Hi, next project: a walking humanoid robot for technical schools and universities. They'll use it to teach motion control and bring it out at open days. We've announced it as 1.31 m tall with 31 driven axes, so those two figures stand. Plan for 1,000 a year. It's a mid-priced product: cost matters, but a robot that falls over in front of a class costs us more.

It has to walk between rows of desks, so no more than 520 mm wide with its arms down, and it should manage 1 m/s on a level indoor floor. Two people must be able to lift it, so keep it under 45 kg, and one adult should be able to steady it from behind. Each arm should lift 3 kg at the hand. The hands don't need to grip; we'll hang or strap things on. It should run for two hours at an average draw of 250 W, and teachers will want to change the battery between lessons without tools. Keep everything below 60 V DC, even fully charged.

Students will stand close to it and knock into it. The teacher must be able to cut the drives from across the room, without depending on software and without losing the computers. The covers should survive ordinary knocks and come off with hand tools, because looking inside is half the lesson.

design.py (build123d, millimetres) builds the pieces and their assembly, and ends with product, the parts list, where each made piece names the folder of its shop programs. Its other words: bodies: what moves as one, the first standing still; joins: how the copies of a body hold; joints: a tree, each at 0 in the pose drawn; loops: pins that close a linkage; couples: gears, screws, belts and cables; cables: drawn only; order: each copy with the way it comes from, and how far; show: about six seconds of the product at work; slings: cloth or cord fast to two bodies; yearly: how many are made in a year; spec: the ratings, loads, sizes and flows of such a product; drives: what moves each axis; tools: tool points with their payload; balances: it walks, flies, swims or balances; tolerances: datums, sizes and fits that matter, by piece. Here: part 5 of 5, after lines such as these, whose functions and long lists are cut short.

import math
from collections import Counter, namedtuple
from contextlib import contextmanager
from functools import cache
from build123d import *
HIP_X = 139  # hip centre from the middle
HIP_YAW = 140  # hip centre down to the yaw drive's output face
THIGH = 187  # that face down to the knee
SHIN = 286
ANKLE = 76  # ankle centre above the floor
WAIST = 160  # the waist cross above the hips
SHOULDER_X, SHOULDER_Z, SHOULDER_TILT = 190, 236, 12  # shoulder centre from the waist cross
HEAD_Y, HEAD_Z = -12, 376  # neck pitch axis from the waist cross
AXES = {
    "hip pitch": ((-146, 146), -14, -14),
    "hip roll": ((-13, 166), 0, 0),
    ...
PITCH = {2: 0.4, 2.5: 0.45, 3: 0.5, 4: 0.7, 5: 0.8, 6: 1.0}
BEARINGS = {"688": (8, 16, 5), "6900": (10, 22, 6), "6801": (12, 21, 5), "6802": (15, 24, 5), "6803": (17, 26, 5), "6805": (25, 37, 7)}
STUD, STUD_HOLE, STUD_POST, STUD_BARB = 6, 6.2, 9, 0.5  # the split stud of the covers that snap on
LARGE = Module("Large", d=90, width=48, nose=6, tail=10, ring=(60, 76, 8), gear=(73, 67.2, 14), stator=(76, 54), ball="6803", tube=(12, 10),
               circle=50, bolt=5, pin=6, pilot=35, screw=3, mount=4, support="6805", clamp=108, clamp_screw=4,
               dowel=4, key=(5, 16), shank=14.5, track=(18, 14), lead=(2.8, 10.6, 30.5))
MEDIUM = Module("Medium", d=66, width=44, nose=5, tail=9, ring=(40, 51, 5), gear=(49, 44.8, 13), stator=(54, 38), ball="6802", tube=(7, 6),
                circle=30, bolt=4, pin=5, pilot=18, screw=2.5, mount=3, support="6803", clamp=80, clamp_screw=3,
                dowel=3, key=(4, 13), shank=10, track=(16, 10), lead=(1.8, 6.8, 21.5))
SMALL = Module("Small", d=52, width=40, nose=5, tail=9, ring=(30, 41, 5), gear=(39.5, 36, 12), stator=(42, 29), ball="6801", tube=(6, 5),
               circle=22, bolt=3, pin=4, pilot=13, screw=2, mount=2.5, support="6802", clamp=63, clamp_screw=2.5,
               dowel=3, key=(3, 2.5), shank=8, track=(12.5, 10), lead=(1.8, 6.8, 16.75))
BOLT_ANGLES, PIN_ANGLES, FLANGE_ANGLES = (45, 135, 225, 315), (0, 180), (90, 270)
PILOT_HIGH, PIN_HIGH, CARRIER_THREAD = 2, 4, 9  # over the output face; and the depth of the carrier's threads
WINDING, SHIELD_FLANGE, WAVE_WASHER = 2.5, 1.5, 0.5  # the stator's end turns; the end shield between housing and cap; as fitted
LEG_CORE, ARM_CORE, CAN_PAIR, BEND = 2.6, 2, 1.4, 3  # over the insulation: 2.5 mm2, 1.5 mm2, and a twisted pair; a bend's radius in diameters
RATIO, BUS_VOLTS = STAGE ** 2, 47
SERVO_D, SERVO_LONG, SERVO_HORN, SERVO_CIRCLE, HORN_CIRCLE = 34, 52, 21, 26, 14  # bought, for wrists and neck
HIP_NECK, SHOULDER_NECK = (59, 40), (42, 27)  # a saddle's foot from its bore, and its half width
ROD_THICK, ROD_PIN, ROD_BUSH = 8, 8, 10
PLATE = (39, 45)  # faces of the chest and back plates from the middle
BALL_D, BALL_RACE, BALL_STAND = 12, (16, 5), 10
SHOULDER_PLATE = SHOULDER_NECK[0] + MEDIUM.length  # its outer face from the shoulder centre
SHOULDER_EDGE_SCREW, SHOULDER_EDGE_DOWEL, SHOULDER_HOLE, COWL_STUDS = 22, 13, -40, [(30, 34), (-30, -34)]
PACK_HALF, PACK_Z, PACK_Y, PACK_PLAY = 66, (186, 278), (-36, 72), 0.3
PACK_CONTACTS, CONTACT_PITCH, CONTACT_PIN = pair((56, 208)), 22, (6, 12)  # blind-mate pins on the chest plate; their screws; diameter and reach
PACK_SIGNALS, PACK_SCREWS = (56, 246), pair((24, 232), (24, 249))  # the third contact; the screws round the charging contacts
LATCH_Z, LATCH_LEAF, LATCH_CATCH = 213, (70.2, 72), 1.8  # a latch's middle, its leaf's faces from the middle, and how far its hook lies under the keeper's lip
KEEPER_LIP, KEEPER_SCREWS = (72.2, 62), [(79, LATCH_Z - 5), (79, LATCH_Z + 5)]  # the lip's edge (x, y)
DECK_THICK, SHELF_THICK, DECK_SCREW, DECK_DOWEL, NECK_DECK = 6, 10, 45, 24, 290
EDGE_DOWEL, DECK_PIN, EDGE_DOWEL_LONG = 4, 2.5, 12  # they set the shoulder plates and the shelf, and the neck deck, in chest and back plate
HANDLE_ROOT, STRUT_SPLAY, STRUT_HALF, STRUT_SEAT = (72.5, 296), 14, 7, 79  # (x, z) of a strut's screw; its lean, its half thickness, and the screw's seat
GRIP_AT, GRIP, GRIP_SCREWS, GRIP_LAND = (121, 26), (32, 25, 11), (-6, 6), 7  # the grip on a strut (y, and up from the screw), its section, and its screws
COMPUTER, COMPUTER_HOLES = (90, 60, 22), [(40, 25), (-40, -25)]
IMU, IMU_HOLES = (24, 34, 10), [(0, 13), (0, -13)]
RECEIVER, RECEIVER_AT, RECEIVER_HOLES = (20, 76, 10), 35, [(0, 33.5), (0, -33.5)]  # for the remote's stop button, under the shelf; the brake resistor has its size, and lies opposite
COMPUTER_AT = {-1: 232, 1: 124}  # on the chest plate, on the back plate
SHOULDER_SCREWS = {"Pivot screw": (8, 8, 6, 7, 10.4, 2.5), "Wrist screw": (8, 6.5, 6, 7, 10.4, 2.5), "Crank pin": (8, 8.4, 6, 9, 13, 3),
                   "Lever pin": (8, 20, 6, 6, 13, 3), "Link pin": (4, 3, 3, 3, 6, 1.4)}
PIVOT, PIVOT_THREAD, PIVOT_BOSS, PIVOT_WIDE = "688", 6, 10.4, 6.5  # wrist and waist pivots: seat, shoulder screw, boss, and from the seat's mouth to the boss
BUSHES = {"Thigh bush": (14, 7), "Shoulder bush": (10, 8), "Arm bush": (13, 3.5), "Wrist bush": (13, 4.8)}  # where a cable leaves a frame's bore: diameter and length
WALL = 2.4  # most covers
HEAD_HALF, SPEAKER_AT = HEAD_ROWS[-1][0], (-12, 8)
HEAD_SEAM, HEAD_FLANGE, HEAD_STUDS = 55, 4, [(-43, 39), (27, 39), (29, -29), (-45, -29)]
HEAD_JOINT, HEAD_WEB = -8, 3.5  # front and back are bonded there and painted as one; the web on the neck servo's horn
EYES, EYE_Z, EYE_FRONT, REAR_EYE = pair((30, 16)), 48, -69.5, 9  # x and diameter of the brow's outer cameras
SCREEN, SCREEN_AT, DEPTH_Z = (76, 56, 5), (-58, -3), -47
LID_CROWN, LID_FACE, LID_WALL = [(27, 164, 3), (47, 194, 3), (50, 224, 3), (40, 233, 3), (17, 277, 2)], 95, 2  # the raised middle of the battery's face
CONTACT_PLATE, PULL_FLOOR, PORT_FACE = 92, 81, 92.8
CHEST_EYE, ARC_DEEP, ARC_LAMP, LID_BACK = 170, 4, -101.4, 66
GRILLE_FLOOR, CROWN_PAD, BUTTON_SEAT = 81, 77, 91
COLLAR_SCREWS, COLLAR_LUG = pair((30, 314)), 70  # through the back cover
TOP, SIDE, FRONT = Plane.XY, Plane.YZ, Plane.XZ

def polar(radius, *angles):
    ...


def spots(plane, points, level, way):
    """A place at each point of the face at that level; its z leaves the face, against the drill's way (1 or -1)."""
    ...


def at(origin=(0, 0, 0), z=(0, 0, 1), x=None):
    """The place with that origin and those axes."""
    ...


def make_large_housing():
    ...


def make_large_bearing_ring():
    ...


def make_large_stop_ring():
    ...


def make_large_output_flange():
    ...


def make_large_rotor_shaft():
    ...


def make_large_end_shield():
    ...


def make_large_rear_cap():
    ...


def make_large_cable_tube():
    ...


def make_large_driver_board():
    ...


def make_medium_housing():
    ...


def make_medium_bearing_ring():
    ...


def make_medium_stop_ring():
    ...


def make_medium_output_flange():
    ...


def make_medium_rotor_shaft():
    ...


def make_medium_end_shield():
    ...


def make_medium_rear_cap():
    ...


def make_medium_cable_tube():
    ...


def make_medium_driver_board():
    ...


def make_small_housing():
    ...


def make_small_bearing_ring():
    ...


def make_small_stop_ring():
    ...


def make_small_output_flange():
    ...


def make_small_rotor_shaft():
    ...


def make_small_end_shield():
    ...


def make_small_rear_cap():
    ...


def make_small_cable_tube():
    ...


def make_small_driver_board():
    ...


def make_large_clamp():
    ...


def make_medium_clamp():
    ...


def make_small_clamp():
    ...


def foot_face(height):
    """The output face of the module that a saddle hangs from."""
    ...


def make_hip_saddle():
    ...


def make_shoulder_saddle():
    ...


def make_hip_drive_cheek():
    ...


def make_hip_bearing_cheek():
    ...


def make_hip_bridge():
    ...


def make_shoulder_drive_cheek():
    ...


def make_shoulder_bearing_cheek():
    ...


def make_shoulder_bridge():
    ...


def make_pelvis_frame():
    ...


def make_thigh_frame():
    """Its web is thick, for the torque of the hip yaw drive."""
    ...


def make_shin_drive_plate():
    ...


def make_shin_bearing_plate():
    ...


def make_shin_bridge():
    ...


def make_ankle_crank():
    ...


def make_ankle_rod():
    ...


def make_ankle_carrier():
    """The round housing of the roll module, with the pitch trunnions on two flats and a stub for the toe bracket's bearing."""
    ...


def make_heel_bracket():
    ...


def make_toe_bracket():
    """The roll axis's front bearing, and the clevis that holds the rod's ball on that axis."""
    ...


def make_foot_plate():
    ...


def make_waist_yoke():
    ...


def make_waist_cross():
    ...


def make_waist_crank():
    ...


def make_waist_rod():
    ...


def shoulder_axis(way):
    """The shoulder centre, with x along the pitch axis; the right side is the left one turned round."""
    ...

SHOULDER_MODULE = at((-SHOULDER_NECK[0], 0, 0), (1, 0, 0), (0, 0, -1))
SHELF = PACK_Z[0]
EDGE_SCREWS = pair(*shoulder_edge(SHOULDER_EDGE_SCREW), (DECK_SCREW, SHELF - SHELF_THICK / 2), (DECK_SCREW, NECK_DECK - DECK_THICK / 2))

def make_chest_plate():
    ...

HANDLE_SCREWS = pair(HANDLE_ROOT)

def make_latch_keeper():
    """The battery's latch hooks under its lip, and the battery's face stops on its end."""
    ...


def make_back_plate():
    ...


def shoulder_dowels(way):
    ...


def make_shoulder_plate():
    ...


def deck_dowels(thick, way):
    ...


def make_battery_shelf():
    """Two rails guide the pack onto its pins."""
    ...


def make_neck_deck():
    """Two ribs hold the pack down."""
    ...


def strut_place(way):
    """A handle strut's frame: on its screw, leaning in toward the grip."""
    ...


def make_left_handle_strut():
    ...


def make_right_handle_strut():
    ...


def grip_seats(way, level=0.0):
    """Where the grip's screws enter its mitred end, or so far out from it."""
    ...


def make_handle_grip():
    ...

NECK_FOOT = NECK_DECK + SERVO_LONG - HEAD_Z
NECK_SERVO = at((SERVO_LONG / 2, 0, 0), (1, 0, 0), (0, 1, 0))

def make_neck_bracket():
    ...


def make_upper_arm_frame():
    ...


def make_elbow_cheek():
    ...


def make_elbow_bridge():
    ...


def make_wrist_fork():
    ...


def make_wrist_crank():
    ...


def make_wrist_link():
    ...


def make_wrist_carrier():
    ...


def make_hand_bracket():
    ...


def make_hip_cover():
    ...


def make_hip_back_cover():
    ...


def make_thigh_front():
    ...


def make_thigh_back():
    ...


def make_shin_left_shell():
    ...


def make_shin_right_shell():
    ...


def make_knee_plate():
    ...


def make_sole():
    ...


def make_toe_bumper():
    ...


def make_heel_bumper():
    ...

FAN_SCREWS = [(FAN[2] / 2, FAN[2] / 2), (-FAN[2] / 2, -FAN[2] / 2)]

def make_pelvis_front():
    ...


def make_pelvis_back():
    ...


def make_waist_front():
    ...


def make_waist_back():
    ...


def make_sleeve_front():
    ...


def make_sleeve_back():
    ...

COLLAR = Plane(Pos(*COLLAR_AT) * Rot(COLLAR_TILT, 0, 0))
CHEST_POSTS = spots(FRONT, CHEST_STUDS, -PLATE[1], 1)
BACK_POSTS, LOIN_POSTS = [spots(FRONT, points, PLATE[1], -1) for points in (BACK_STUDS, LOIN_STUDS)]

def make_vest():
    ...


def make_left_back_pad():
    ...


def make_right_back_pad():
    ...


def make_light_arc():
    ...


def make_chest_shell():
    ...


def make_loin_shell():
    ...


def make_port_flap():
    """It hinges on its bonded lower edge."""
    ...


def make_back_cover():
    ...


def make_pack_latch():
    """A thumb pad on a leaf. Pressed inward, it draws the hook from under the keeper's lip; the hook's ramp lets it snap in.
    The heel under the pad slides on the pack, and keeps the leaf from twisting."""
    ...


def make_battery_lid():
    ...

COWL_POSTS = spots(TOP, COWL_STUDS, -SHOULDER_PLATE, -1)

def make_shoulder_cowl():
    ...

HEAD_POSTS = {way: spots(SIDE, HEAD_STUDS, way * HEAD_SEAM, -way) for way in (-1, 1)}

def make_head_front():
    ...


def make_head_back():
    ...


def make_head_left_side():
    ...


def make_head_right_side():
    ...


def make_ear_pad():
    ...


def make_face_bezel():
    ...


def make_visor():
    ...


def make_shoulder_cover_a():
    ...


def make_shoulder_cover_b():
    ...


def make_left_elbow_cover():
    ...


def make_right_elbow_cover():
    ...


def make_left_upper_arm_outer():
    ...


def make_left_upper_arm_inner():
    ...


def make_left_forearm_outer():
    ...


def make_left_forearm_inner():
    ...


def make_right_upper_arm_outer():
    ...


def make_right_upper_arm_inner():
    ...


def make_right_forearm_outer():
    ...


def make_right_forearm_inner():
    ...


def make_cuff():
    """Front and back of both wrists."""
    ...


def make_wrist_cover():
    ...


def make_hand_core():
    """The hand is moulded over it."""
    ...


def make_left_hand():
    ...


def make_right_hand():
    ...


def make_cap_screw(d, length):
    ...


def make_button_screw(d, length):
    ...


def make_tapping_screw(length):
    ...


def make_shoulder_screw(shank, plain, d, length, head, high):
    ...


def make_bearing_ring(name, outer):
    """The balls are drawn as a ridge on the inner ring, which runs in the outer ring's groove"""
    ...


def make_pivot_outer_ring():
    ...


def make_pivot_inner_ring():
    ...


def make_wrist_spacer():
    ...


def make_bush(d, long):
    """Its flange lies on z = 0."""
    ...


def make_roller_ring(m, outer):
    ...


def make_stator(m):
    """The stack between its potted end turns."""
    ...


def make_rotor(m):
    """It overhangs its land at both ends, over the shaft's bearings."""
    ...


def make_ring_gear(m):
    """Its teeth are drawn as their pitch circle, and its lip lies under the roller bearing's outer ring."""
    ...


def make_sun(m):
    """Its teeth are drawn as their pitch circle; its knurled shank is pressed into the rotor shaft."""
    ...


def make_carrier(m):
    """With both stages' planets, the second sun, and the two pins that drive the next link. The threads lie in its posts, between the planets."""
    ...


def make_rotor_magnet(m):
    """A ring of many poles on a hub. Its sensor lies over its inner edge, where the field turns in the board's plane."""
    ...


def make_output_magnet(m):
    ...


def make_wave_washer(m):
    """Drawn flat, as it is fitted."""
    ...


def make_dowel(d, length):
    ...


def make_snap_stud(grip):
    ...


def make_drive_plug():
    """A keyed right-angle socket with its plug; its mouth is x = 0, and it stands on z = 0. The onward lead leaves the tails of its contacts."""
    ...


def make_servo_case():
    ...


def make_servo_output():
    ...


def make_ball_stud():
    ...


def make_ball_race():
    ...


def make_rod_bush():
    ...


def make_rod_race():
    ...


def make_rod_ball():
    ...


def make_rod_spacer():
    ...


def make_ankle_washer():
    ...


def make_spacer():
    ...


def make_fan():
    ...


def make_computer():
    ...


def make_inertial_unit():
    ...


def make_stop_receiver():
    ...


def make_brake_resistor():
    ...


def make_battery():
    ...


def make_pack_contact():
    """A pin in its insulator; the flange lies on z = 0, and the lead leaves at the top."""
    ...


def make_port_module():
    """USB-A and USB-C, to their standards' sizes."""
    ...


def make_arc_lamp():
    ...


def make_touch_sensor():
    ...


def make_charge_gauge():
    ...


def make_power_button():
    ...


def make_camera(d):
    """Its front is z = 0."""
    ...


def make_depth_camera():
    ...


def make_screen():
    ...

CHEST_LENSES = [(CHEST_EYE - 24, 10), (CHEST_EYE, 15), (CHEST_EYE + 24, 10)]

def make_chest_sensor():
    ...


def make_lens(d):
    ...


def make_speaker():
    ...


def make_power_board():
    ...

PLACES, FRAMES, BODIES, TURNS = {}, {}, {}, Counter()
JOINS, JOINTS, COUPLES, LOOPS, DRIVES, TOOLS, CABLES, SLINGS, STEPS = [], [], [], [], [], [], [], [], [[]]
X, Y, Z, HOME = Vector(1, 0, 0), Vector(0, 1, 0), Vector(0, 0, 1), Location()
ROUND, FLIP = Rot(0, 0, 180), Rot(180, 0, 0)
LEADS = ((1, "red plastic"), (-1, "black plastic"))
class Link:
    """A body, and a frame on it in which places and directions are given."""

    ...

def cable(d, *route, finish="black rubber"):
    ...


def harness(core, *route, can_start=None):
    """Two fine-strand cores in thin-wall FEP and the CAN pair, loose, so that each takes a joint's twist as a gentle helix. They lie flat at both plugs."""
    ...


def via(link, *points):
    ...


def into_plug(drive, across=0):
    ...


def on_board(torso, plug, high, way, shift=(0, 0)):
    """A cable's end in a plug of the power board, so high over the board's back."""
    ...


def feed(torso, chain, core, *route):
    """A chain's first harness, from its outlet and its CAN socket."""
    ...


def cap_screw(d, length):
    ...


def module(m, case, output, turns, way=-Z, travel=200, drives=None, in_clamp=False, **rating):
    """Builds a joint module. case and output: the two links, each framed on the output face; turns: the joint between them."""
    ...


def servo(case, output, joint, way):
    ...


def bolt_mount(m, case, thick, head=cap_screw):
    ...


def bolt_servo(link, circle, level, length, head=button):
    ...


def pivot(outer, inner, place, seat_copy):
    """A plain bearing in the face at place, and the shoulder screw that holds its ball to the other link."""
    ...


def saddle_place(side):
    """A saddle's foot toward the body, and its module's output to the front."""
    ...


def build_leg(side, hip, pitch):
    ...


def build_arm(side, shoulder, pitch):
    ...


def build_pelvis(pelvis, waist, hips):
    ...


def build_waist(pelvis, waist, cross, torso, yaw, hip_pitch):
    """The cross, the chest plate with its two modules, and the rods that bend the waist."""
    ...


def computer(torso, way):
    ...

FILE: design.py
def build_torso(cross, torso, neck, shoulders, chest, column):
    pitch, plates = {}, {}
    for side, hand in ((1, "left"), (-1, "right")):
        root = torso * shoulder_axis(side)
        with torso.group("shoulder", Y):
            plates[side] = root.put("Shoulder plate")
            for way in (-1, 1):
                root.dowels(EDGE_DOWEL, EDGE_DOWEL_LONG, shoulder_dowels(way), plates[side])
            root.put("Shoulder bush", -X, at((-SHOULDER_PLATE - 8, 0, SHOULDER_HOLE), -X), 30, glue=plates[side])
            pitch[side] = module(MEDIUM, root * SHOULDER_MODULE, shoulders[side] * saddle_place(side) * foot_face(SHOULDER_NECK[0]), f"{hand} shoulder pitch", Z)
            bolt_mount(MEDIUM, pitch[side].case, 8)
        feed(torso, f"{hand} arm", ARM_CORE, *via(torso, (side * 55, -72, 134), (side * 68, -63, 146)), (torso, (side * 71, -42, 149), Y),
             (torso, (side * 70, -16, 157)), (root, (-SHOULDER_PLATE - 19, 0, SHOULDER_HOLE - 5)), (root, (-SHOULDER_PLATE - 9, 0, SHOULDER_HOLE - 0.8), X),
             (root, (-SHOULDER_PLATE - 3.5, 0, SHOULDER_HOLE - 0.8), X), into_plug(pitch[side]))
    with torso.group("battery shelf", Y):
        shelf = torso * Pos(0, 0, SHELF)
        floor = shelf.put("Battery shelf")
        for way in (-1, 1):
            shelf.dowels(EDGE_DOWEL, EDGE_DOWEL_LONG, deck_dowels(SHELF_THICK, way), floor)
        under = shelf * Pos(0, 0, -SHELF_THICK) * FLIP
        under.put("Inertial unit")
        under.screws(cap_screw(3, 8), spots(TOP, IMU_HOLES, 3, -1))
        (under * Pos(RECEIVER_AT, 0, 0)).put("Stop receiver")
        (under * Pos(RECEIVER_AT, 0, 0)).screws(cap_screw(3, 8), spots(TOP, RECEIVER_HOLES, 3, -1))
        (under * Pos(-RECEIVER_AT, 0, 0)).put("Brake resistor")
        (under * Pos(-RECEIVER_AT, 0, 0)).screws(cap_screw(3, 8), spots(TOP, RECEIVER_HOLES, 3, -1))
    with torso.group("neck deck", Y):
        top = torso * Pos(0, 0, NECK_DECK)
        roof = top.put("Neck deck")
        for way in (-1, 1):
            top.dowels(DECK_PIN, EDGE_DOWEL_LONG, deck_dowels(DECK_THICK, way), roof)
        column_top = torso * Pos(0, HEAD_Y, NECK_DECK + SERVO_LONG)
        servo(column_top, neck * Pos(0, 0, NECK_FOOT), "neck yaw", Z)
        bolt_servo(column_top, SERVO_CIRCLE, -SERVO_LONG - 3, 8, cap_screw)
    torso.screws(cap_screw(3, 12), spots(FRONT, EDGE_SCREWS, -PLATE[1], 1))
    with torso.group("back", Y):
        back = torso.put("Back plate")
        computer(torso, 1)
        keepers = []
        for face in (torso, torso * Pos(0, 0, 2 * LATCH_Z) * Rot(0, 180, 0)):
            keepers.append(face.put("Latch keeper", Y))
            face.screws(cap_screw(3, 12), spots(FRONT, KEEPER_SCREWS, PLATE[1] + 6, -1))
    torso.screws(cap_screw(3, 12), spots(FRONT, EDGE_SCREWS, PLATE[1], -1))
    pivot(torso, cross, at((0, PLATE[1], 0), Y), back)
    with torso.group("chest shell", -Y):
        white = torso.put("Chest shell")
        torso.studs(CHEST_POSTS, 6, white, chest)
        sleeve_front = torso.put("Sleeve front", Y, glue=white)
        torso.put("Arc lamp", Y, glue=torso.put("Light arc", -Y, glue=white))
        window = torso.put("Chest sensor", -Y, glue=white)
        for z, d in CHEST_LENSES:
            torso.put(f"Chest lens {d}", -Y, at((0, -101.5, z), -Y), glue=window)
    with torso.group("loin shell", Y):
        loin = torso.put("Loin shell")
        torso.studs(LOIN_POSTS, 6, loin, back)
        sleeve_back = torso.put("Sleeve back", -Y, glue=loin)
    JOINS.append([sleeve_front, sleeve_back, "sew"])  # the side seams close with sewn-on hook-and-loop tape
    for cloth, ring_half in zip((sleeve_front, sleeve_back), column):
        JOINS.append([cloth, ring_half, "glue"])  # the hem hooks onto a glued-on tape
        SLINGS.append([cloth, "torso", "waist"])
    with torso.group("back cover", Y, 160):
        cover = torso.put("Back cover")
        torso.studs(BACK_POSTS, 6, cover, back)
        torso.put("Port module", -Y, glue=cover)
        torso.put("Port flap", Y, at((0, PORT_FACE + 1.5, 0), -Y, X), glue=cover)
        for name in ("Left", "Right"):
            torso.put(f"{name} back pad", Y, glue=cover)
    torso.put("Vest", [COLLAR.z_dir * 14, Vector(0, -120, 100)])
    torso.screws("Tapping screw 2.9x13", spots(FRONT, COLLAR_SCREWS, COLLAR_LUG + 2.5, -1))
    for side in (1, -1):
        (torso * shoulder_axis(side) * SIDE.location).cover("Shoulder cowl", Z, COWL_POSTS, 8, plates[side])
    with torso.group("handle", Y):
        torso.put("Handle grip")
        for way, name in ((1, "Left"), (-1, "Right")):
            torso.put(f"{name} handle strut", X * way, strut_place(way))
            torso.screws(cap_screw(5, 20), grip_seats(way, GRIP_LAND))
    torso.screws(cap_screw(6, 40), spots(FRONT, HANDLE_SCREWS, STRUT_SEAT, -1))
    with torso.group("battery", Y):
        lid = torso.put("Battery lid")
        torso.put("Charge gauge", -Y, glue=lid)
        torso.put("Power button", Y, glue=lid)
        latches = [(torso * Pos(0, 0, LATCH_Z) * turn).put("Pack latch", -Y, glue=lid) for turn in (HOME, Rot(0, 180, 0))]
        torso.put("Battery", -Y)
        torso.screws(cap_screw(2.5, 20), spots(FRONT, PACK_SCREWS, 86, -1))
    JOINS.extend([latch, keeper, "snap"] for latch, keeper in zip(latches, keepers))
    for shift, finish in LEADS:
        cable(1.2, (torso, (3 * shift, LID_FACE - LID_WALL - 1.6, 172), -Y), (torso, (3 * shift, 75, 175)), (torso, (3 * shift, 69, PACK_Z[0]), Z), finish=finish)
        cable(1.2, (torso, (shift, BUTTON_SEAT, 189), -Y), (torso, (shift, PACK_Y[1], 189), -Y), finish=finish)
        cable(1.2, (torso, (6 * shift, ARC_LAMP + 3, 239), Y), (torso, (22 * shift, -84, 237)), (torso, (28 * shift, -PLATE[1] - COMPUTER[2], 236), Y), finish=finish)
    for (x, z), (side, finish) in zip(PACK_CONTACTS, LEADS):
        cable(6, (torso, (x, -PLATE[1] - 10, z), -Y), *via(torso, (53 * side, -72, 202), (26 * side, -86, 184)), on_board(torso, "pack", 12, Y, (3.6 * side, 0)), finish=finish)
    cable(3, (torso, (12, 82, 115.5), -Y), (torso, (15, PLATE[1] + COMPUTER[2], 115.5), -Y))
    cable(3, on_board(torso, "12 V", 10, -Y), (torso, (-31, -70, 181), Z), (torso, (-27, -62, COMPUTER_AT[-1] - 30), Z))
    cable(3, on_board(torso, "signals", -3, Y), (torso, (-12, 0, 142)), (torso, (0, PLATE[1], 130), Y))
    cable(3, (torso, (PACK_SIGNALS[0], -PLATE[1] - 10, PACK_SIGNALS[1]), -Y), *via(torso, (62, -69, 232), (66, -70, 198), (54, -69, 172)), on_board(torso, "pack signals", 5, Y))
    cable(3, (torso, (RECEIVER_AT, -8, SHELF - SHELF_THICK - RECEIVER[2]), -Z), (torso, (33, -22, 154)), on_board(torso, "stop", -3, -Y))
    cable(3, (torso, (-RECEIVER_AT, -8, SHELF - SHELF_THICK - RECEIVER[2]), -Z), (torso, (-33, -22, 154)), on_board(torso, "brake", -3, -Y))
    cable(4, (torso, (-35, -56, 222), -X), *via(torso, (-58, -70, 221), (-76, -68, 194), (-76, -56, 166)), (torso, (-76, -40, 160), Y), *via(torso, (-78, -12, 148)),
          (torso, (-71, 40, 149), Y), (torso, (-60, 57, 140)), (torso, (-35, 55, 132), X))  # Ethernet
    cable(2, (torso, (0, 0, SHELF - SHELF_THICK - IMU[2]), -Z), (torso, (4, 14, 152)), (torso, (8, PLATE[1], 146), Y))
    cable(2, (torso, (0, -94, CHEST_EYE + 20), Y), (torso, (5, -74, 190)), (torso, (10, -60, COMPUTER_AT[-1] - 30), Z))
    return pitch


def build_head(torso, neck, head):
    neck.put("Neck bracket")
    bolt_servo(neck * Pos(0, 0, NECK_FOOT), HORN_CIRCLE, 4, 8)
    servo(neck * NECK_SERVO, head * NECK_SERVO, "neck pitch", Z)
    bolt_servo(neck * NECK_SERVO, SERVO_CIRCLE, -SERVO_LONG - 4, 8)
    with head.group("head shell", Z, 160):
        shell = head.put("Head front")
        head.put("Touch sensor", [Z * -4, Y * 60], glue=shell)
        skull = head.put("Head back", Y, glue=shell)
    bolt_servo(head * NECK_SERVO, HORN_CIRCLE, HEAD_WEB, 8)
    head.put("Screen", -Y, glue=shell)
    head.put("Depth camera", -Y, glue=shell)
    for x, d in [*EYES, (0, 10)]:
        head.put(f"Camera {d}", -Y, at((x, EYE_FRONT, EYE_Z), -Y), glue=shell)
        cable(1.5, (head, (x, EYE_FRONT + 14, EYE_Z), Y), (head, (x * 0.6, -42, 32)), (head, (x * 0.4, SCREEN_AT[0], 6), -Y))
    head.put("Camera 16", Y, at((0, 71, REAR_EYE), Y), glue=skull)
    head.put("Face bezel", -Y, glue=shell)
    head.put("Visor", -Y, glue=shell)
    for way, name in ((1, "left"), (-1, "right")):
        with head.group("head side", [X * way * 7.2, Z * 160]):
            cover = head.put(f"Head {name} side")
            for place, (y, _) in zip(HEAD_POSTS[way], HEAD_STUDS):
                head.studs([place], HEAD_FLANGE, cover, shell if y < HEAD_JOINT else skull)
            head.put("Speaker", -X * way, at((way * (HEAD_HALF - WALL), *SPEAKER_AT), X * way), glue=cover)
            head.put("Ear pad", X * way, at((way * (HEAD_HALF + 0.75) - 0.75, 0, 0), X, Y), glue=cover)
        for shift, finish in LEADS:
            cable(1.2, (head, (way * (HEAD_HALF - WALL - 12), SPEAKER_AT[0], SPEAKER_AT[1] + shift), -X * way), (head, (way * 36, -36, 2 + shift)),
                  (head, (way * 16, SCREEN_AT[0], shift - 6), -Y), finish=finish)
    cable(1.5, (head, (0, 57, REAR_EYE), -Y), (head, (0, 0, 30)), (head, (4, -36, 14)), (head, (4, SCREEN_AT[0], -2), -Y))
    cable(1.5, (head, (0, SCREEN_AT[0], DEPTH_Z), Y), (head, (-4, -45, -32)), (head, (-6, SCREEN_AT[0], -14), -Y))
    top = COMPUTER_AT[-1] + 30
    cable(4, (torso, (-14, -52, top), Z), (torso, (-14, -49, 290)), (torso, (-14, -36, 308)), (head, (-16, -26, -44)), (head, (-24, -28, -24), Z),
          (head, (-10, -28, -10), X), (head, (6, -44, -10), -Y), (head, (6, SCREEN_AT[0], -10), -Y))  # its bow in the head is the slack for looking up
    cable(1.5, (head, (0, -18, CROWN_PAD - 1.2), -Z), (head, (-6, -34, 34)), (head, (-8, SCREEN_AT[0], 10), -Y))
    feed(torso, "neck", ARM_CORE, *via(torso, (33, -75, 140), (40, -70, 176), (46, -60, 222), (38, -57, 266), (8, -53, 293)), (torso, (0, HEAD_Y - SERVO_D / 2, 302), Y))
    harness(ARM_CORE, (torso * Rot(0, 0, 90), (HEAD_Y + SERVO_D / 2, 0, 326), X), (neck, (0, 33, -32)), (neck * Rot(0, 0, 90), (SERVO_D / 2, 0, -4), -X))


def build_robot():
    stand = math.radians(AXES["hip pitch"][1]), math.radians(AXES["hip pitch"][1] + AXES["knee"][1])
    pelvis = Link("pelvis", Pos(0, 0, (HIP_YAW + THIGH) * math.cos(stand[0]) + SHIN * math.cos(stand[1]) + ANKLE))
    waist = pelvis.axis("waist", "waist yaw", Pos(0, 0, WAIST), Z)
    cross = waist.axis("cross", "waist pitch", HOME, X)
    torso = cross.axis("torso", "waist roll", HOME, Y)
    neck = torso.axis("neck", "neck yaw", Pos(0, HEAD_Y, HEAD_Z), Z)
    head = neck.axis("head", "neck pitch", HOME, X)
    hips = {s: pelvis.axis("hip", "hip pitch", Pos(s * HIP_X, 0, 0), X, s) for s in (1, -1)}
    shoulders = {s: torso.axis("shoulder", "shoulder pitch", Pos(s * SHOULDER_X, 0, SHOULDER_Z) * Rot(0, -s * SHOULDER_TILT, 0), X, s) for s in (1, -1)}
    yaw, hip_pitch = build_pelvis(pelvis, waist, hips)
    for side in (1, -1):
        build_leg(side, hips[side], hip_pitch[side])
    shoulder_pitch = build_torso(cross, torso, neck, shoulders, *build_waist(pelvis, waist, cross, torso, yaw, hip_pitch))
    build_head(torso, neck, head)
    for side in (1, -1):
        build_arm(side, shoulders[side], shoulder_pitch[side])


def copies(piece, shape):
    """The piece at each of its places."""
    return [Compound.cast(shape.wrapped.Moved(place.wrapped)) for place in PLACES[piece]]


build_robot()

if __name__ == "__main__":
    assembly = Compound(children=[
        *copies("Pelvis frame", make_pelvis_frame()),  # Pelvis frame
        *copies("Large housing", make_large_housing()),  # Large housing
        *copies("Large ring gear", make_ring_gear(LARGE)),  # Large ring gear
        *copies("Large stator", make_stator(LARGE)),  # Large stator
        *copies("Large rotor shaft", make_large_rotor_shaft()),  # Large rotor shaft
        *copies("Large rotor", make_rotor(LARGE)),  # Large rotor
        *copies("Large end shield", make_large_end_shield()),  # Large end shield
        *copies("Large rotor magnet", make_rotor_magnet(LARGE)),  # Large rotor magnet
        *copies("Large sun", make_sun(LARGE)),  # Large sun
        *copies("Large output flange", make_large_output_flange()),  # Large output flange
        *copies("Large roller outer ring", make_roller_ring(LARGE, True)),  # Large roller outer ring
        *copies("Large roller inner ring", make_roller_ring(LARGE, False)),  # Large roller inner ring
        *copies("Large carrier", make_carrier(LARGE)),  # Large carrier
        *copies("Large cable tube", make_large_cable_tube()),  # Large cable tube
        *copies("Large bearing ring", make_large_bearing_ring()),  # Large bearing ring
        *copies("Large stop ring", make_large_stop_ring()),  # Large stop ring
        *copies("Large output magnet", make_output_magnet(LARGE)),  # Large output magnet
        *copies("Large driver board", make_large_driver_board()),  # Large driver board
        *copies("Drive plug", make_drive_plug()),  # Drive plug
        *copies("Large rear cap", make_large_rear_cap()),  # Large rear cap
        *copies("Large clamp", make_large_clamp()),  # Large clamp
        *copies("Pelvis back", make_pelvis_back()),  # Pelvis back
        *copies("Fan", make_fan()),  # Fan
        *copies("Pelvis front", make_pelvis_front()),  # Pelvis front
        *copies("Hip saddle", make_hip_saddle()),  # Hip saddle
        *copies("Hip bridge", make_hip_bridge()),  # Hip bridge
        *copies("Hip drive cheek", make_hip_drive_cheek()),  # Hip drive cheek
        *copies("Hip bearing cheek", make_hip_bearing_cheek()),  # Hip bearing cheek
        *copies("Thigh frame", make_thigh_frame()),  # Thigh frame
        *copies("Thigh bush", make_bush(*BUSHES["Thigh bush"])),  # Thigh bush
        *copies("Thigh back", make_thigh_back()),  # Thigh back
        *copies("Snap stud 4", make_snap_stud(4)),  # Snap stud 4
        *copies("Thigh front", make_thigh_front()),  # Thigh front
        *copies("Shin drive plate", make_shin_drive_plate()),  # Shin drive plate
        *copies("Medium housing", make_medium_housing()),  # Medium housing
        *copies("Medium ring gear", make_ring_gear(MEDIUM)),  # Medium ring gear
        *copies("Medium stator", make_stator(MEDIUM)),  # Medium stator
        *copies("Medium rotor shaft", make_medium_rotor_shaft()),  # Medium rotor shaft
        *copies("Medium rotor", make_rotor(MEDIUM)),  # Medium rotor
        *copies("Medium end shield", make_medium_end_shield()),  # Medium end shield
        *copies("Medium rotor magnet", make_rotor_magnet(MEDIUM)),  # Medium rotor magnet
        *copies("Medium sun", make_sun(MEDIUM)),  # Medium sun
        *copies("Medium output flange", make_medium_output_flange()),  # Medium output flange
        *copies("Medium roller outer ring", make_roller_ring(MEDIUM, True)),  # Medium roller outer ring
        *copies("Medium roller inner ring", make_roller_ring(MEDIUM, False)),  # Medium roller inner ring
        *copies("Medium carrier", make_carrier(MEDIUM)),  # Medium carrier
        *copies("Medium cable tube", make_medium_cable_tube()),  # Medium cable tube
        *copies("Medium bearing ring", make_medium_bearing_ring()),  # Medium bearing ring
        *copies("Medium stop ring", make_medium_stop_ring()),  # Medium stop ring
        *copies("Medium output magnet", make_output_magnet(MEDIUM)),  # Medium output magnet
        *copies("Medium driver board", make_medium_driver_board()),  # Medium driver board
        *copies("Medium rear cap", make_medium_rear_cap()),  # Medium rear cap
        *copies("Ankle crank", make_ankle_crank()),  # Ankle crank
        *copies("Shin bridge", make_shin_bridge()),  # Shin bridge
        *copies("Ankle carrier", make_ankle_carrier()),  # Ankle carrier
        *copies("Small housing", make_small_housing()),  # Small housing
        *copies("Small ring gear", make_ring_gear(SMALL)),  # Small ring gear
        *copies("Small stator", make_stator(SMALL)),  # Small stator
        *copies("Small rotor shaft", make_small_rotor_shaft()),  # Small rotor shaft
        *copies("Small rotor", make_rotor(SMALL)),  # Small rotor
        *copies("Small end shield", make_small_end_shield()),  # Small end shield
        *copies("Small rotor magnet", make_rotor_magnet(SMALL)),  # Small rotor magnet
        *copies("Small sun", make_sun(SMALL)),  # Small sun
        *copies("Small output flange", make_small_output_flange()),  # Small output flange
        *copies("Small roller outer ring", make_roller_ring(SMALL, True)),  # Small roller outer ring
        *copies("Small roller inner ring", make_roller_ring(SMALL, False)),  # Small roller inner ring
        *copies("Small carrier", make_carrier(SMALL)),  # Small carrier
        *copies("Small cable tube", make_small_cable_tube()),  # Small cable tube
        *copies("Small bearing ring", make_small_bearing_ring()),  # Small bearing ring
        *copies("Small stop ring", make_small_stop_ring()),  # Small stop ring
        *copies("Small output magnet", make_output_magnet(SMALL)),  # Small output magnet
        *copies("Small driver board", make_small_driver_board()),  # Small driver board
        *copies("Small rear cap", make_small_rear_cap()),  # Small rear cap
        *copies("Heel bracket", make_heel_bracket()),  # Heel bracket
        *copies("Toe bracket", make_toe_bracket()),  # Toe bracket
        *copies("Foot plate", make_foot_plate()),  # Foot plate
        *copies("Sole", make_sole()),  # Sole
        *copies("Toe bumper", make_toe_bumper()),  # Toe bumper
        *copies("Heel bumper", make_heel_bumper()),  # Heel bumper
        *copies("Ankle rod", make_ankle_rod()),  # Ankle rod
        *copies("Rod bush", make_rod_bush()),  # Rod bush
        *copies("Rod race", make_rod_race()),  # Rod race
        *copies("Rod ball", make_rod_ball()),  # Rod ball
        *copies("Rod spacer", make_rod_spacer()),  # Rod spacer
        *copies("Shin bearing plate", make_shin_bearing_plate()),  # Shin bearing plate
        *copies("Ankle washer", make_ankle_washer()),  # Ankle washer
        *copies("Shin left shell", make_shin_left_shell()),  # Shin left shell
        *copies("Snap stud 5", make_snap_stud(5)),  # Snap stud 5
        *copies("Knee plate", make_knee_plate()),  # Knee plate
        *copies("Shin right shell", make_shin_right_shell()),  # Shin right shell
        *copies("Hip cover", make_hip_cover()),  # Hip cover
        *copies("Snap stud 8", make_snap_stud(8)),  # Snap stud 8
        *copies("Hip back cover", make_hip_back_cover()),  # Hip back cover
        *copies("Waist yoke", make_waist_yoke()),  # Waist yoke
        *copies("Waist front", make_waist_front()),  # Waist front
        *copies("Waist back", make_waist_back()),  # Waist back
        *copies("Waist cross", make_waist_cross()),  # Waist cross
        *copies("Pivot outer ring", make_pivot_outer_ring()),  # Pivot outer ring
        *copies("Pivot inner ring", make_pivot_inner_ring()),  # Pivot inner ring
        *copies("Chest plate", make_chest_plate()),  # Chest plate
        *copies("Waist crank", make_waist_crank()),  # Waist crank
        *copies("Spacer", make_spacer()),  # Spacer
        *copies("Power board", make_power_board()),  # Power board
        *copies("Interaction computer", make_computer()),  # Interaction computer
        *copies("Pack contact", make_pack_contact()),  # Pack contact
        *copies("Waist rod", make_waist_rod()),  # Waist rod
        *copies("Ball race", make_ball_race()),  # Ball race
        *copies("Ball stud", make_ball_stud()),  # Ball stud
        *copies("Shoulder plate", make_shoulder_plate()),  # Shoulder plate
        *copies("Shoulder bush", make_bush(*BUSHES["Shoulder bush"])),  # Shoulder bush
        *copies("Battery shelf", make_battery_shelf()),  # Battery shelf
        *copies("Inertial unit", make_inertial_unit()),  # Inertial unit
        *copies("Neck deck", make_neck_deck()),  # Neck deck
        *copies("Servo case", make_servo_case()),  # Servo case
        *copies("Servo output", make_servo_output()),  # Servo output
        *copies("Back plate", make_back_plate()),  # Back plate
        *copies("Motion computer", make_computer()),  # Motion computer
        *copies("Latch keeper", make_latch_keeper()),  # Latch keeper
        *copies("Shoulder cowl", make_shoulder_cowl()),  # Shoulder cowl
        *copies("Chest shell", make_chest_shell()),  # Chest shell
        *copies("Snap stud 6", make_snap_stud(6)),  # Snap stud 6
        *copies("Sleeve front", make_sleeve_front()),  # Sleeve front
        *copies("Light arc", make_light_arc()),  # Light arc
        *copies("Arc lamp", make_arc_lamp()),  # Arc lamp
        *copies("Chest sensor", make_chest_sensor()),  # Chest sensor
        *copies("Chest lens 10", make_lens(10)),  # Chest lens 10
        *copies("Chest lens 15", make_lens(15)),  # Chest lens 15
        *copies("Loin shell", make_loin_shell()),  # Loin shell
        *copies("Sleeve back", make_sleeve_back()),  # Sleeve back
        *copies("Vest", make_vest()),  # Vest
        *copies("Back cover", make_back_cover()),  # Back cover
        *copies("Port module", make_port_module()),  # Port module
        *copies("Port flap", make_port_flap()),  # Port flap
        *copies("Left back pad", make_left_back_pad()),  # Left back pad
        *copies("Right back pad", make_right_back_pad()),  # Right back pad
        *copies("Handle grip", make_handle_grip()),  # Handle grip
        *copies("Left handle strut", make_left_handle_strut()),  # Left handle strut
        *copies("Right handle strut", make_right_handle_strut()),  # Right handle strut
        *copies("Screw M5x20", make_cap_screw(5, 20)),  # Screw M5x20
        *copies("Battery lid", make_battery_lid()),  # Battery lid
        *copies("Pack latch", make_pack_latch()),  # Pack latch
        *copies("Charge gauge", make_charge_gauge()),  # Charge gauge
        *copies("Battery", make_battery()),  # Battery
        *copies("Neck bracket", make_neck_bracket()),  # Neck bracket
        *copies("Head front", make_head_front()),  # Head front
        *copies("Head back", make_head_back()),  # Head back
        *copies("Touch sensor", make_touch_sensor()),  # Touch sensor
        *copies("Screen", make_screen()),  # Screen
        *copies("Depth camera", make_depth_camera()),  # Depth camera
        *copies("Camera 16", make_camera(16)),  # Camera 16
        *copies("Camera 10", make_camera(10)),  # Camera 10
        *copies("Face bezel", make_face_bezel()),  # Face bezel
        *copies("Visor", make_visor()),  # Visor
        *copies("Head left side", make_head_left_side()),  # Head left side
        *copies("Speaker", make_speaker()),  # Speaker
        *copies("Ear pad", make_ear_pad()),  # Ear pad
        *copies("Head right side", make_head_right_side()),  # Head right side
        *copies("Shoulder saddle", make_shoulder_saddle()),  # Shoulder saddle
        *copies("Shoulder bridge", make_shoulder_bridge()),  # Shoulder bridge
        *copies("Shoulder drive cheek", make_shoulder_drive_cheek()),  # Shoulder drive cheek
        *copies("Shoulder bearing cheek", make_shoulder_bearing_cheek()),  # Shoulder bearing cheek
        *copies("Upper arm frame", make_upper_arm_frame()),  # Upper arm frame
        *copies("Arm bush", make_bush(*BUSHES["Arm bush"])),  # Arm bush
        *copies("Small clamp", make_small_clamp()),  # Small clamp
        *copies("Left elbow cover", make_left_elbow_cover()),  # Left elbow cover
        *copies("Right elbow cover", make_right_elbow_cover()),  # Right elbow cover
        *copies("Button screw M2.5x16", make_button_screw(2.5, 16)),  # Button screw M2.5x16
        *copies("Elbow bridge", make_elbow_bridge()),  # Elbow bridge
        *copies("Elbow cheek", make_elbow_cheek()),  # Elbow cheek
        *copies("Wrist fork", make_wrist_fork()),  # Wrist fork
        *copies("Wrist bush", make_bush(*BUSHES["Wrist bush"])),  # Wrist bush
        *copies("Wrist carrier", make_wrist_carrier()),  # Wrist carrier
        *copies("Wrist link", make_wrist_link()),  # Wrist link
        *copies("Wrist crank", make_wrist_crank()),  # Wrist crank
        *copies("Wrist spacer", make_wrist_spacer()),  # Wrist spacer
        *copies("Hand bracket", make_hand_bracket()),  # Hand bracket
        *copies("Hand core", make_hand_core()),  # Hand core
        *copies("Left hand", make_left_hand()),  # Left hand
        *copies("Cuff", make_cuff()),  # Cuff
        *copies("Wrist cover", make_wrist_cover()),  # Wrist cover
        *copies("Left upper arm outer", make_left_upper_arm_outer()),  # Left upper arm outer
        *copies("Left forearm outer", make_left_forearm_outer()),  # Left forearm outer
        *copies("Left upper arm inner", make_left_upper_arm_inner()),  # Left upper arm inner
        *copies("Left forearm inner", make_left_forearm_inner()),  # Left forearm inner
        *copies("Medium clamp", make_medium_clamp()),  # Medium clamp
        *copies("Shoulder cover A", make_shoulder_cover_a()),  # Shoulder cover A
        *copies("Shoulder cover B", make_shoulder_cover_b()),  # Shoulder cover B
        *copies("Right hand", make_right_hand()),  # Right hand
        *copies("Right upper arm outer", make_right_upper_arm_outer()),  # Right upper arm outer
        *copies("Right forearm outer", make_right_forearm_outer()),  # Right forearm outer
        *copies("Right upper arm inner", make_right_upper_arm_inner()),  # Right upper arm inner
        *copies("Right forearm inner", make_right_forearm_inner()),  # Right forearm inner
        *copies("Large wave washer", make_wave_washer(LARGE)),  # Large wave washer
        *copies("Medium wave washer", make_wave_washer(MEDIUM)),  # Medium wave washer
        *copies("Small wave washer", make_wave_washer(SMALL)),  # Small wave washer
        *copies("Pack signal contact", make_pack_contact()),  # Pack signal contact
        *copies("Stop receiver", make_stop_receiver()),  # Stop receiver
        *copies("Brake resistor", make_brake_resistor()),  # Brake resistor
        *copies("Power button", make_power_button()),  # Power button
        *copies("Bearing 6803 outer ring", make_bearing_ring("6803", True)),  # Bearing 6803 outer ring
        *copies("Bearing 6803 inner ring", make_bearing_ring("6803", False)),  # Bearing 6803 inner ring
        *copies("Screw M3x14", make_cap_screw(3, 14)),  # Screw M3x14
        *copies("Screw M3x8", make_cap_screw(3, 8)),  # Screw M3x8

        *copies("Screw M3x12", make_cap_screw(3, 12)),  # Screw M3x12
        *copies("Screw M4x16", make_cap_screw(4, 16)),  # Screw M4x16
        *copies("Tapping screw 2.9x13", make_tapping_screw(13)),  # Tapping screw 2.9x13
        *copies("Button screw M3x10", make_button_screw(3, 10)),  # Button screw M3x10
        *copies("Screw M4x25", make_cap_screw(4, 25)),  # Screw M4x25
        *copies("Bearing 6805 outer ring", make_bearing_ring("6805", True)),  # Bearing 6805 outer ring
        *copies("Bearing 6805 inner ring", make_bearing_ring("6805", False)),  # Bearing 6805 inner ring
        *copies("Screw M6x20", make_cap_screw(6, 20)),  # Screw M6x20
        *copies("Bearing 6802 outer ring", make_bearing_ring("6802", True)),  # Bearing 6802 outer ring
        *copies("Bearing 6802 inner ring", make_bearing_ring("6802", False)),  # Bearing 6802 inner ring
        *copies("Screw M2.5x10", make_cap_screw(2.5, 10)),  # Screw M2.5x10
        *copies("Screw M2.5x6", make_cap_screw(2.5, 6)),  # Screw M2.5x6
        *copies("Button screw M4x10", make_button_screw(4, 10)),  # Button screw M4x10
        *copies("Button screw M3x22", make_button_screw(3, 22)),  # Button screw M3x22
        *copies("Bearing 6801 outer ring", make_bearing_ring("6801", True)),  # Bearing 6801 outer ring
        *copies("Bearing 6801 inner ring", make_bearing_ring("6801", False)),  # Bearing 6801 inner ring
        *copies("Screw M2x10", make_cap_screw(2, 10)),  # Screw M2x10
        *copies("Screw M2x6", make_cap_screw(2, 6)),  # Screw M2x6
        *copies("Screw M2.5x20", make_cap_screw(2.5, 20)),  # Screw M2.5x20
        *copies("Bearing 6900 outer ring", make_bearing_ring("6900", True)),  # Bearing 6900 outer ring
        *copies("Bearing 6900 inner ring", make_bearing_ring("6900", False)),  # Bearing 6900 inner ring
        *copies("Screw M5x12", make_cap_screw(5, 12)),  # Screw M5x12
        *copies("Crank pin", make_shoulder_screw(*SHOULDER_SCREWS["Crank pin"])),  # Crank pin
        *copies("Lever pin", make_shoulder_screw(*SHOULDER_SCREWS["Lever pin"])),  # Lever pin
        *copies("Button screw M4x8", make_button_screw(4, 8)),  # Button screw M4x8
        *copies("Button screw M3x16", make_button_screw(3, 16)),  # Button screw M3x16
        *copies("Button screw M3x8", make_button_screw(3, 8)),  # Button screw M3x8
        *copies("Pivot screw", make_shoulder_screw(*SHOULDER_SCREWS["Pivot screw"])),  # Pivot screw
        *copies("Screw M2.5x22", make_cap_screw(2.5, 22)),  # Screw M2.5x22
        *copies("Button screw M3x12", make_button_screw(3, 12)),  # Button screw M3x12
        *copies("Screw M3x10", make_cap_screw(3, 10)),  # Screw M3x10
        *copies("Screw M3x25", make_cap_screw(3, 25)),  # Screw M3x25
        *copies("Screw M2.5x8", make_cap_screw(2.5, 8)),  # Screw M2.5x8
        *copies("Screw M6x40", make_cap_screw(6, 40)),  # Screw M6x40
        *copies("Button screw M2.5x8", make_button_screw(2.5, 8)),  # Button screw M2.5x8
        *copies("Screw M4x14", make_cap_screw(4, 14)),  # Screw M4x14
        *copies("Button screw M4x16", make_button_screw(4, 16)),  # Button screw M4x16
        *copies("Link pin", make_shoulder_screw(*SHOULDER_SCREWS["Link pin"])),  # Link pin
        *copies("Button screw M2.5x6", make_button_screw(2.5, 6)),  # Button screw M2.5x6
        *copies("Button screw M2.5x10", make_button_screw(2.5, 10)),  # Button screw M2.5x10
        *copies("Bearing 688 outer ring", make_bearing_ring("688", True)),  # Bearing 688 outer ring
        *copies("Bearing 688 inner ring", make_bearing_ring("688", False)),  # Bearing 688 inner ring
        *copies("Wrist screw", make_shoulder_screw(*SHOULDER_SCREWS["Wrist screw"])),  # Wrist screw
        *copies("Screw M2x5", make_cap_screw(2, 5)),  # Screw M2x5
        *copies("Dowel 4x20", make_dowel(4, 20)),  # Dowel 4x20
        *copies("Screw M5x25", make_cap_screw(5, 25)),  # Screw M5x25
        *copies("Dowel 5x8", make_dowel(5, 8)),  # Dowel 5x8
        *copies("Dowel 4x16", make_dowel(4, 16)),  # Dowel 4x16
        *copies("Dowel 6x16", make_dowel(6, 16)),  # Dowel 6x16
        *copies("Screw M5x30", make_cap_screw(5, 30)),  # Screw M5x30
        *copies("Dowel 3x18", make_dowel(3, 18)),  # Dowel 3x18
        *copies("Screw M3x16", make_cap_screw(3, 16)),  # Screw M3x16
        *copies("Dowel 4x12", make_dowel(4, 12)),  # Dowel 4x12
        *copies("Dowel 2.5x12", make_dowel(2.5, 12)),  # Dowel 2.5x12
        *copies("Dowel 4x8", make_dowel(4, 8)),  # Dowel 4x8
        *copies("Dowel 3x14", make_dowel(3, 14)),  # Dowel 3x14
        *copies("Screw M4x20", make_cap_screw(4, 20)),  # Screw M4x20
        *copies("Screw M3x20", make_cap_screw(3, 20)),  # Screw M3x20
        *copies("Dowel 3x8", make_dowel(3, 8)),  # Dowel 3x8
        *copies("Dowel 5x12", make_dowel(5, 12)),  # Dowel 5x12
        *copies("Button screw M3x20", make_button_screw(3, 20)),  # Button screw M3x20
    ])

# ================================================================ The product
PIECES = {}


def made(material, finish, *names):
    for name in names:
        PIECES[name] = {"folder": name.lower().replace(" ", "_"), "material": material, "finish": finish}


def bought(name, sold_as, grams, finish="steel", material=None, threads=()):
    PIECES[name] = {"bought": sold_as, "grams": grams, "finish": finish, **({"material": material} if material else {}), **({"threads": threads} if threads else {})}


def thread(d, start, end, points=((0, 0),), male=False):
    return [{"male": male, "d": d, "pitch": PITCH[d], "from": [x, y, start], "to": [x, y, end]} for x, y in points]


ANODISED, WHITE, BLACK = "black anodised", "#e4e4e6 paint", "#232326 paint"
made("aluminium 6061-T6", ANODISED, "Pelvis frame", "Hip saddle", "Hip bridge", "Thigh frame", "Shin bridge", "Ankle carrier", "Foot plate",
     "Waist yoke", "Chest plate", "Latch keeper", "Shoulder plate", "Battery shelf", "Neck deck", "Neck bracket", "Shoulder saddle",
     "Shoulder bridge", "Upper arm frame", "Wrist fork", "Wrist carrier", "Hand bracket", "Hand core", "Large clamp", "Medium clamp", "Small clamp")
made("aluminium 7075-T6", ANODISED, "Hip drive cheek", "Hip bearing cheek", "Shin drive plate", "Shin bearing plate", "Ankle crank", "Heel bracket",
     "Toe bracket", "Waist cross", "Waist crank", "Waist rod", "Shoulder drive cheek", "Shoulder bearing cheek", "Elbow cheek", "Elbow bridge",
     "Wrist crank", "Wrist link", "Back plate")
made("aluminium 7075-T6", "aluminium", "Ankle rod")
made("PC-ABS", WHITE, "Thigh front", "Thigh back", "Shin left shell", "Shin right shell", "Chest shell", "Loin shell")
made("PC-ABS", WHITE, *[f"{hand} {limb} {shell}" for hand in ("Left", "Right") for limb in ("upper arm", "forearm") for shell in ("outer", "inner")])
made("PC-ABS", BLACK, "Hip cover", "Hip back cover", "Vest", "Back cover", "Pelvis front", "Pelvis back", "Waist front", "Waist back", "Battery lid", "Pack latch",
     "Shoulder cowl", "Shoulder cover A", "Shoulder cover B", "Left elbow cover", "Right elbow cover", "Cuff", "Wrist cover",
     "Head front", "Head back", "Head left side", "Head right side", "Face bezel")
made("PC-ABS", "#b9b9c2 paint", "Knee plate")
made("PC", "smoked clear", "Visor")
made("PC", "#a9b4ff plastic", "Light arc")
made("aluminium A356", BLACK, "Left handle strut", "Right handle strut")
made("aluminium 6063-T6", BLACK, "Handle grip")
made("foam", "#e4e4e6 rubber", "Left hand", "Right hand")  # integral-skin polyurethane
made("foam", "#232326 rubber", "Left back pad", "Right back pad")
made("rubber", "black rubber", "Port flap")
made("rubber", "black rubber", "Sole")
made("foam", "black rubber", "Toe bumper", "Heel bumper")
made("fabric", "#141418 fabric", "Sleeve front", "Sleeve back")
made("felt", "#1c1c1e felt", "Ear pad")
made("FR4", "green", "Power board")

# Grams of stator, rotor, ring gear, carrier, sun and each roller ring; the motor's rated and peak N m, and its peak amperes.
for m, grams, (rated, peak, amperes) in ((LARGE, (300, 56, 70, 285, 8, 50), (1.8, 5.3, 40)), (MEDIUM, (155, 39, 32, 110, 5, 15), (0.58, 1.6, 14)),
                                         (SMALL, (81, 23, 20, 62, 3, 12), (0.36, 1.07, 10))):
    motor = f"frameless motor {m.stator[0]} x {m.stator_foot - m.stator_top:g} mm, {m.track[1]} pole pairs, 48 V, {rated} N m rated, {peak} N m at {amperes} A, thermistor in the winding"
    gearbox = f"two-stage planetary gearbox set {m.gear[0]} mm, {RATIO}:1, hollow, hardened steel"
    rollers = "crossed-roller bearing {}x{}x{}, sealed".format(*m.ring)
    made("aluminium 6061-T6", ANODISED, *[f"{m.name} {part}" for part in ("housing", "end shield", "rear cap", "cable tube")])
    made("aluminium 7075-T6", ANODISED, f"{m.name} output flange", f"{m.name} bearing ring", f"{m.name} stop ring")
    made("aluminium 7075-T6", "aluminium", f"{m.name} rotor shaft")
    made("FR4", "green", f"{m.name} driver board")
    bought(f"{m.name} stator", motor, grams[0], "copper")
    bought(f"{m.name} rotor", motor, grams[1])
    bought(f"{m.name} ring gear", gearbox, grams[2])
    bought(f"{m.name} carrier", gearbox, grams[3], threads=[hole for d, angles in ((m.screw, FLANGE_ANGLES), (m.bolt, BOLT_ANGLES))
                                                            for hole in thread(d, -m.ring_foot, -m.ring_foot - CARRIER_THREAD, polar(m.circle / 2, *angles))])
    bought(f"{m.name} sun", gearbox, grams[4])
    bought(f"{m.name} roller outer ring", rollers, grams[5])
    bought(f"{m.name} roller inner ring", rollers, grams[5])
    bought(f"{m.name} rotor magnet", f"encoder ring magnet, {m.track[1]} pole pairs, bonded neodymium, bore {BEARINGS[m.ball][0]}", 2, "dark grey plastic")
    bought(f"{m.name} output magnet", f"encoder ring magnet, diametral, neodymium, bore {m.tube[0]}", 0.7, "dark grey plastic")
    bought(f"{m.name} wave washer", f"wave washer for a {BEARINGS[m.ball][1]} mm bearing seat, free height 1.5 mm, 40 N at {WAVE_WASHER} mm", 0.3)

SERVO = f"geared brushless servo actuator {SERVO_D} x {SERVO_LONG}, 48 V, 2 N m rated, 5 N m peak, CAN"
bought("Servo case", SERVO, 115, "black paint", threads=thread(2.5, -SERVO_LONG, 6 - SERVO_LONG, polar(SERVO_CIRCLE / 2, *BOLT_ANGLES)))
bought("Servo output", SERVO, 15, threads=thread(2.5, 0, -6, polar(HORN_CIRCLE / 2, *BOLT_ANGLES)))
bought("Pivot outer ring", "spherical plain bearing GE 8 C, 8x16x8, PTFE lined", 3)
bought("Pivot inner ring", "spherical plain bearing GE 8 C, 8x16x8, PTFE lined", 4)
bought("Wrist spacer", f"steel spacer ring 8x{PIVOT_BOSS}x1.5", 0.4)
bought("Ball stud", "spherical plain bearing 12 mm with M5 stud", 8, threads=thread(5, -BALL_STAND, -BALL_STAND - 5.5, male=True))
bought("Ball race", "spherical plain bearing 12 mm with M5 stud", 4)
bought("Rod bush", f"sintered bronze bush {ROD_PIN}x{ROD_BUSH}x{ROD_THICK}", 2, "bronze")
bought("Rod race", "spherical plain bearing GE 8 C, 8x16x8, PTFE lined", 3)
bought("Rod ball", "spherical plain bearing GE 8 C, 8x16x8, PTFE lined", 4)
bought("Rod spacer", "steel spacer ring 8x10x3", 0.7)
bought("Ankle washer", "washer ISO 7093 M4, stainless", 1)
bought("Spacer", "nylon spacer 6x3.2x5", 0.2, "white plastic")
bought("Drive plug", "keyed power and signal connector 2+4, crimp contacts that latch in after threading, 60 V, 30 A, 40 A peak", 3, "yellow plastic")
bought("Fan", "fan 40x40x7, 12 V 1 W", 11, "black plastic")
for name, ports in (("Motion", "Ethernet and 5 CAN ports"), ("Interaction", "Ethernet, Wi-Fi and Bluetooth")):
    bought(f"{name} computer", f"8-core single-board computer with heat sink, 12 V 20 W, {ports}", 180, "aluminium", threads=thread(3, COMPUTER[2], COMPUTER[2] - 7, FAN_SCREWS))
bought("Port module", "panel module with USB-A and USB-C data ports", 6, "black plastic")
bought("Arc lamp", "LED module, 5 V 1 W", 1, "white plastic")
bought("Touch sensor", "capacitive touch pad, 5 V", 2, "green plastic")
bought("Inertial unit", "six-axis inertial unit, 5 V", 12, "red paint")
bought("Battery", "lithium-ion battery pack 13S 47 V 10.5 Ah with fuse, protection board, thermistor, on/off switch, CAN and three blind-mate sockets", 3000, "black plastic",
       threads=[{"male": False, "d": 2.5, "pitch": PITCH[2.5], "from": [x, PACK_Y[1], z], "to": [x, PACK_Y[1] - 8, z]} for x, z in PACK_SCREWS])
bought("Power button", "sealed push button, one pole, 24 V 50 mA", 2, "black plastic")
bought("Stop receiver", "radio stop receiver, 12 V 1 W, with a relay contact that is shut while its remote sends RUN", 25, "black plastic")
bought("Brake resistor", "flat aluminium-housed brake resistor 20x76x10, 3.3 ohm 50 W, 150 J pulse, with thermal fuse", 35, "aluminium")
bought("Pack signal contact", f"floating blind-mate plug {CONTACT_PIN[0]} mm, four signal contacts, in a flanged insulator", 6, "black plastic")
bought("Pack contact", f"floating blind-mate power pin {CONTACT_PIN[0]} mm in a flanged insulator, 100 A", 9, "brass")
bought("Charge gauge", "four-LED charge indicator, 5 V", 3, "green plastic")
bought("Chest sensor", "time-of-flight, camera and microphone module, 5 V", 20, "black plastic")
bought("Screen", "colour display 3.5 inch with camera hub, 5 V", 45, "#2a2838 plastic")
bought("Depth camera", "depth camera module, 5 V", 15, "black plastic")
bought("Speaker", "loudspeaker 36 mm, 4 ohm 3 W", 18, "black plastic")
for grip in (4, 5, 6, 8):
    bought(f"Snap stud {grip}", f"bond-in split snap stud {STUD} mm for a {grip} mm panel", 0.3, "white plastic", "PC")
for name, (d, long) in BUSHES.items():
    bought(name, f"flanged nylon cable bush {d}x{d - 3}x{long}", 0.5, "black plastic")
for d in (10, 16):
    bought(f"Camera {d}", f"camera module with {d} mm lens barrel, 5 V", d / 2, "#101820 plastic")
for d in (10, 15):
    bought(f"Chest lens {d}", f"coated glass lens {d} mm", 1, "#2a5f9e plastic", "glass")
for name, (shank, plain, d, length, head, high) in SHOULDER_SCREWS.items():
    bought(name, f"low-head shoulder screw {shank}x{plain} M{d}, hardened", round(shank ** 2 * (plain + length + high) / 170, 1), threads=thread(d, -plain, -plain - length, male=True))
for name in PLACES:
    for word, standard in (("Screw", "ISO4762"), ("Button screw", "ISO7380"), ("Tapping screw", "TAPPING"), ("Bearing", "BEARING"), ("Dowel", "ISO2338")):
        if name.startswith(word + " "):
            PIECES[name] = {"bought": f"{standard} {name[len(word):].split()[0]}", "finish": "steel" if word in ("Bearing", "Dowel") else "blackened steel"}


def pose(seconds, **angles):
    move = {}
    for key, angle in angles.items():
        name = key.replace("_", " ")
        hands = ("",) if name.startswith(("waist", "neck")) else ("left ", "right ")
        for k, hand in enumerate(hands):
            move[hand + name] = (angle[k] if isinstance(angle, tuple) else angle) - AXES[name][1 + k]
    return {"move": move, "seconds": seconds}


SHOW = [
    pose(1.2, shoulder_pitch=(-20, -70), shoulder_roll=(15, 70), arm_yaw=(0, 70), elbow=(-40, -100), forearm_twist=(0, 60), wrist_roll=(0, 20), neck_yaw=-18, waist_yaw=-20),
    pose(0.6, elbow=(-40, -55), wrist_roll=(0, -30), wrist_pitch=(0, 25), neck_yaw=18, waist_roll=8),
    pose(1.1, shoulder_pitch=(35, -45), shoulder_roll=14, arm_yaw=0, elbow=-70, forearm_twist=0, wrist_roll=0, wrist_pitch=0, neck_yaw=0, waist_yaw=15, waist_roll=0,
         hip_pitch=(-65, -14), hip_roll=(8, 0), hip_yaw=(15, 0), knee=(100, 28), ankle_pitch=(-30, -14), ankle_roll=(-8, 0)),
    pose(1.2, shoulder_pitch=(-45, 35), waist_yaw=-15, hip_pitch=(-14, -65), hip_roll=(0, 8), hip_yaw=(0, 15), knee=(28, 100), ankle_pitch=(-14, -30), ankle_roll=(0, -8)),
    pose(1.1, shoulder_pitch=-30, shoulder_roll=45, arm_yaw=40, elbow=-25, forearm_twist=60, wrist_pitch=-20, waist_yaw=0, waist_pitch=12, neck_pitch=15,
         hip_pitch=-14, hip_roll=0, hip_yaw=0, knee=28, ankle_pitch=-14, ankle_roll=0),
    {"move": {name: 0 for name in [drive["joint"] for drive in DRIVES]}, "seconds": 1},
]

product = {
    "name": "Humanoid robot",
    "yearly": 1000,
    "pieces": PIECES,
    "bodies": BODIES,
    # Screws in metal have medium threadlocker; those that pass through a plastic cover have a dry nylon patch instead.
    # Clamp screws, class 12.9: M4 3.5 N m, M3 1.5 N m, M2.5 0.9 N m.
    "joins": JOINS,
    # The cheeks' dowels have no play: their holes are reamed through cheek and bridge together, and these pieces stay a set.
    "tolerances": {"together": [["Elbow bridge", "Elbow cheek"],
                                *[[f"{fork} bridge", f"{fork} {cheek} cheek"] for fork in ("Hip", "Shoulder") for cheek in ("drive", "bearing")]]},
    "joints": JOINTS,
    "couples": COUPLES,
    "loops": LOOPS,
    # The controller keeps the limbs apart where their ranges cross.
    "drives": DRIVES,
    "tools": TOOLS,
    "slings": SLINGS,
    # Rails. The pack (47 V, 60 A peak, own fuse and protection) meets two blind-mate pins, whose 6 mm leads feed the power board.
    #   The button on its face switches it on and off. A third contact brings its CAN pair: charge, temperature and current.
    #   The pack's own 54.6 V 10 A charger stands apart and plugs onto its face; the USB ports carry data only.
    # Motor bus, 47 V, behind the board's stop switch: seven fused chains, each of two cores and a CAN pair, of one size from end to end.
    #   The board charges the drivers' 2200 uF through 4.7 ohm before that switch closes, and terminates each of the five CAN buses with 120 ohm.
    #   On the drivers' side of that switch, a comparator on the board puts the 3.3 ohm brake resistor across the bus at 57 V.
    #   Each leg and the waist yaw: 2.5 mm2 and 30 A. Each arm, the waist's cranks and the neck: 1.5 mm2 and 20 A.
    #   The drivers' 40, 14 and 10 A are phase currents. From the bus a large joint takes 5 A at 120 N m standing and 19 A at half speed;
    #   the controller keeps each chain under its fuse and their sum under the pack's 60 A.
    #   A chain enters a module's plug, and goes on from the tails of its contacts through the hollow shaft. Each driver board feeds its
    #   motor's three leads and reads its two encoders and the winding's thermistor, whose 0.5 mm leads pass the end shield beside the motor's. The wrist servos end the arms' chains. The hip pitch drivers give 12 V to the pelvis fans.
    # 12 V, 5 A: both computers, their fans and the stop receiver. 5 V from the computers: inertial unit, chest sensor, lamp, ports, screen,
    #   cameras, touch pad and speakers. An Ethernet lead joins the two computers.
    # Stop: the board's RUN line passes from the motion computer through the stop receiver's contact. The remote's stop button, a lost
    #   radio link, the computer's watchdog or a broken lead lets it drop, which opens the motor bus and leaves the computers on. No joint has a brake.
    #   The leg drivers then short their motors' windings.
    "cables": CABLES,
    "order": STEPS[0],
    "show": SHOW,
    "balances": True,
    "spec": {"grams": 39000, "volts": BUS_VOLTS, "watts": 250, "run_hours": 2},
}
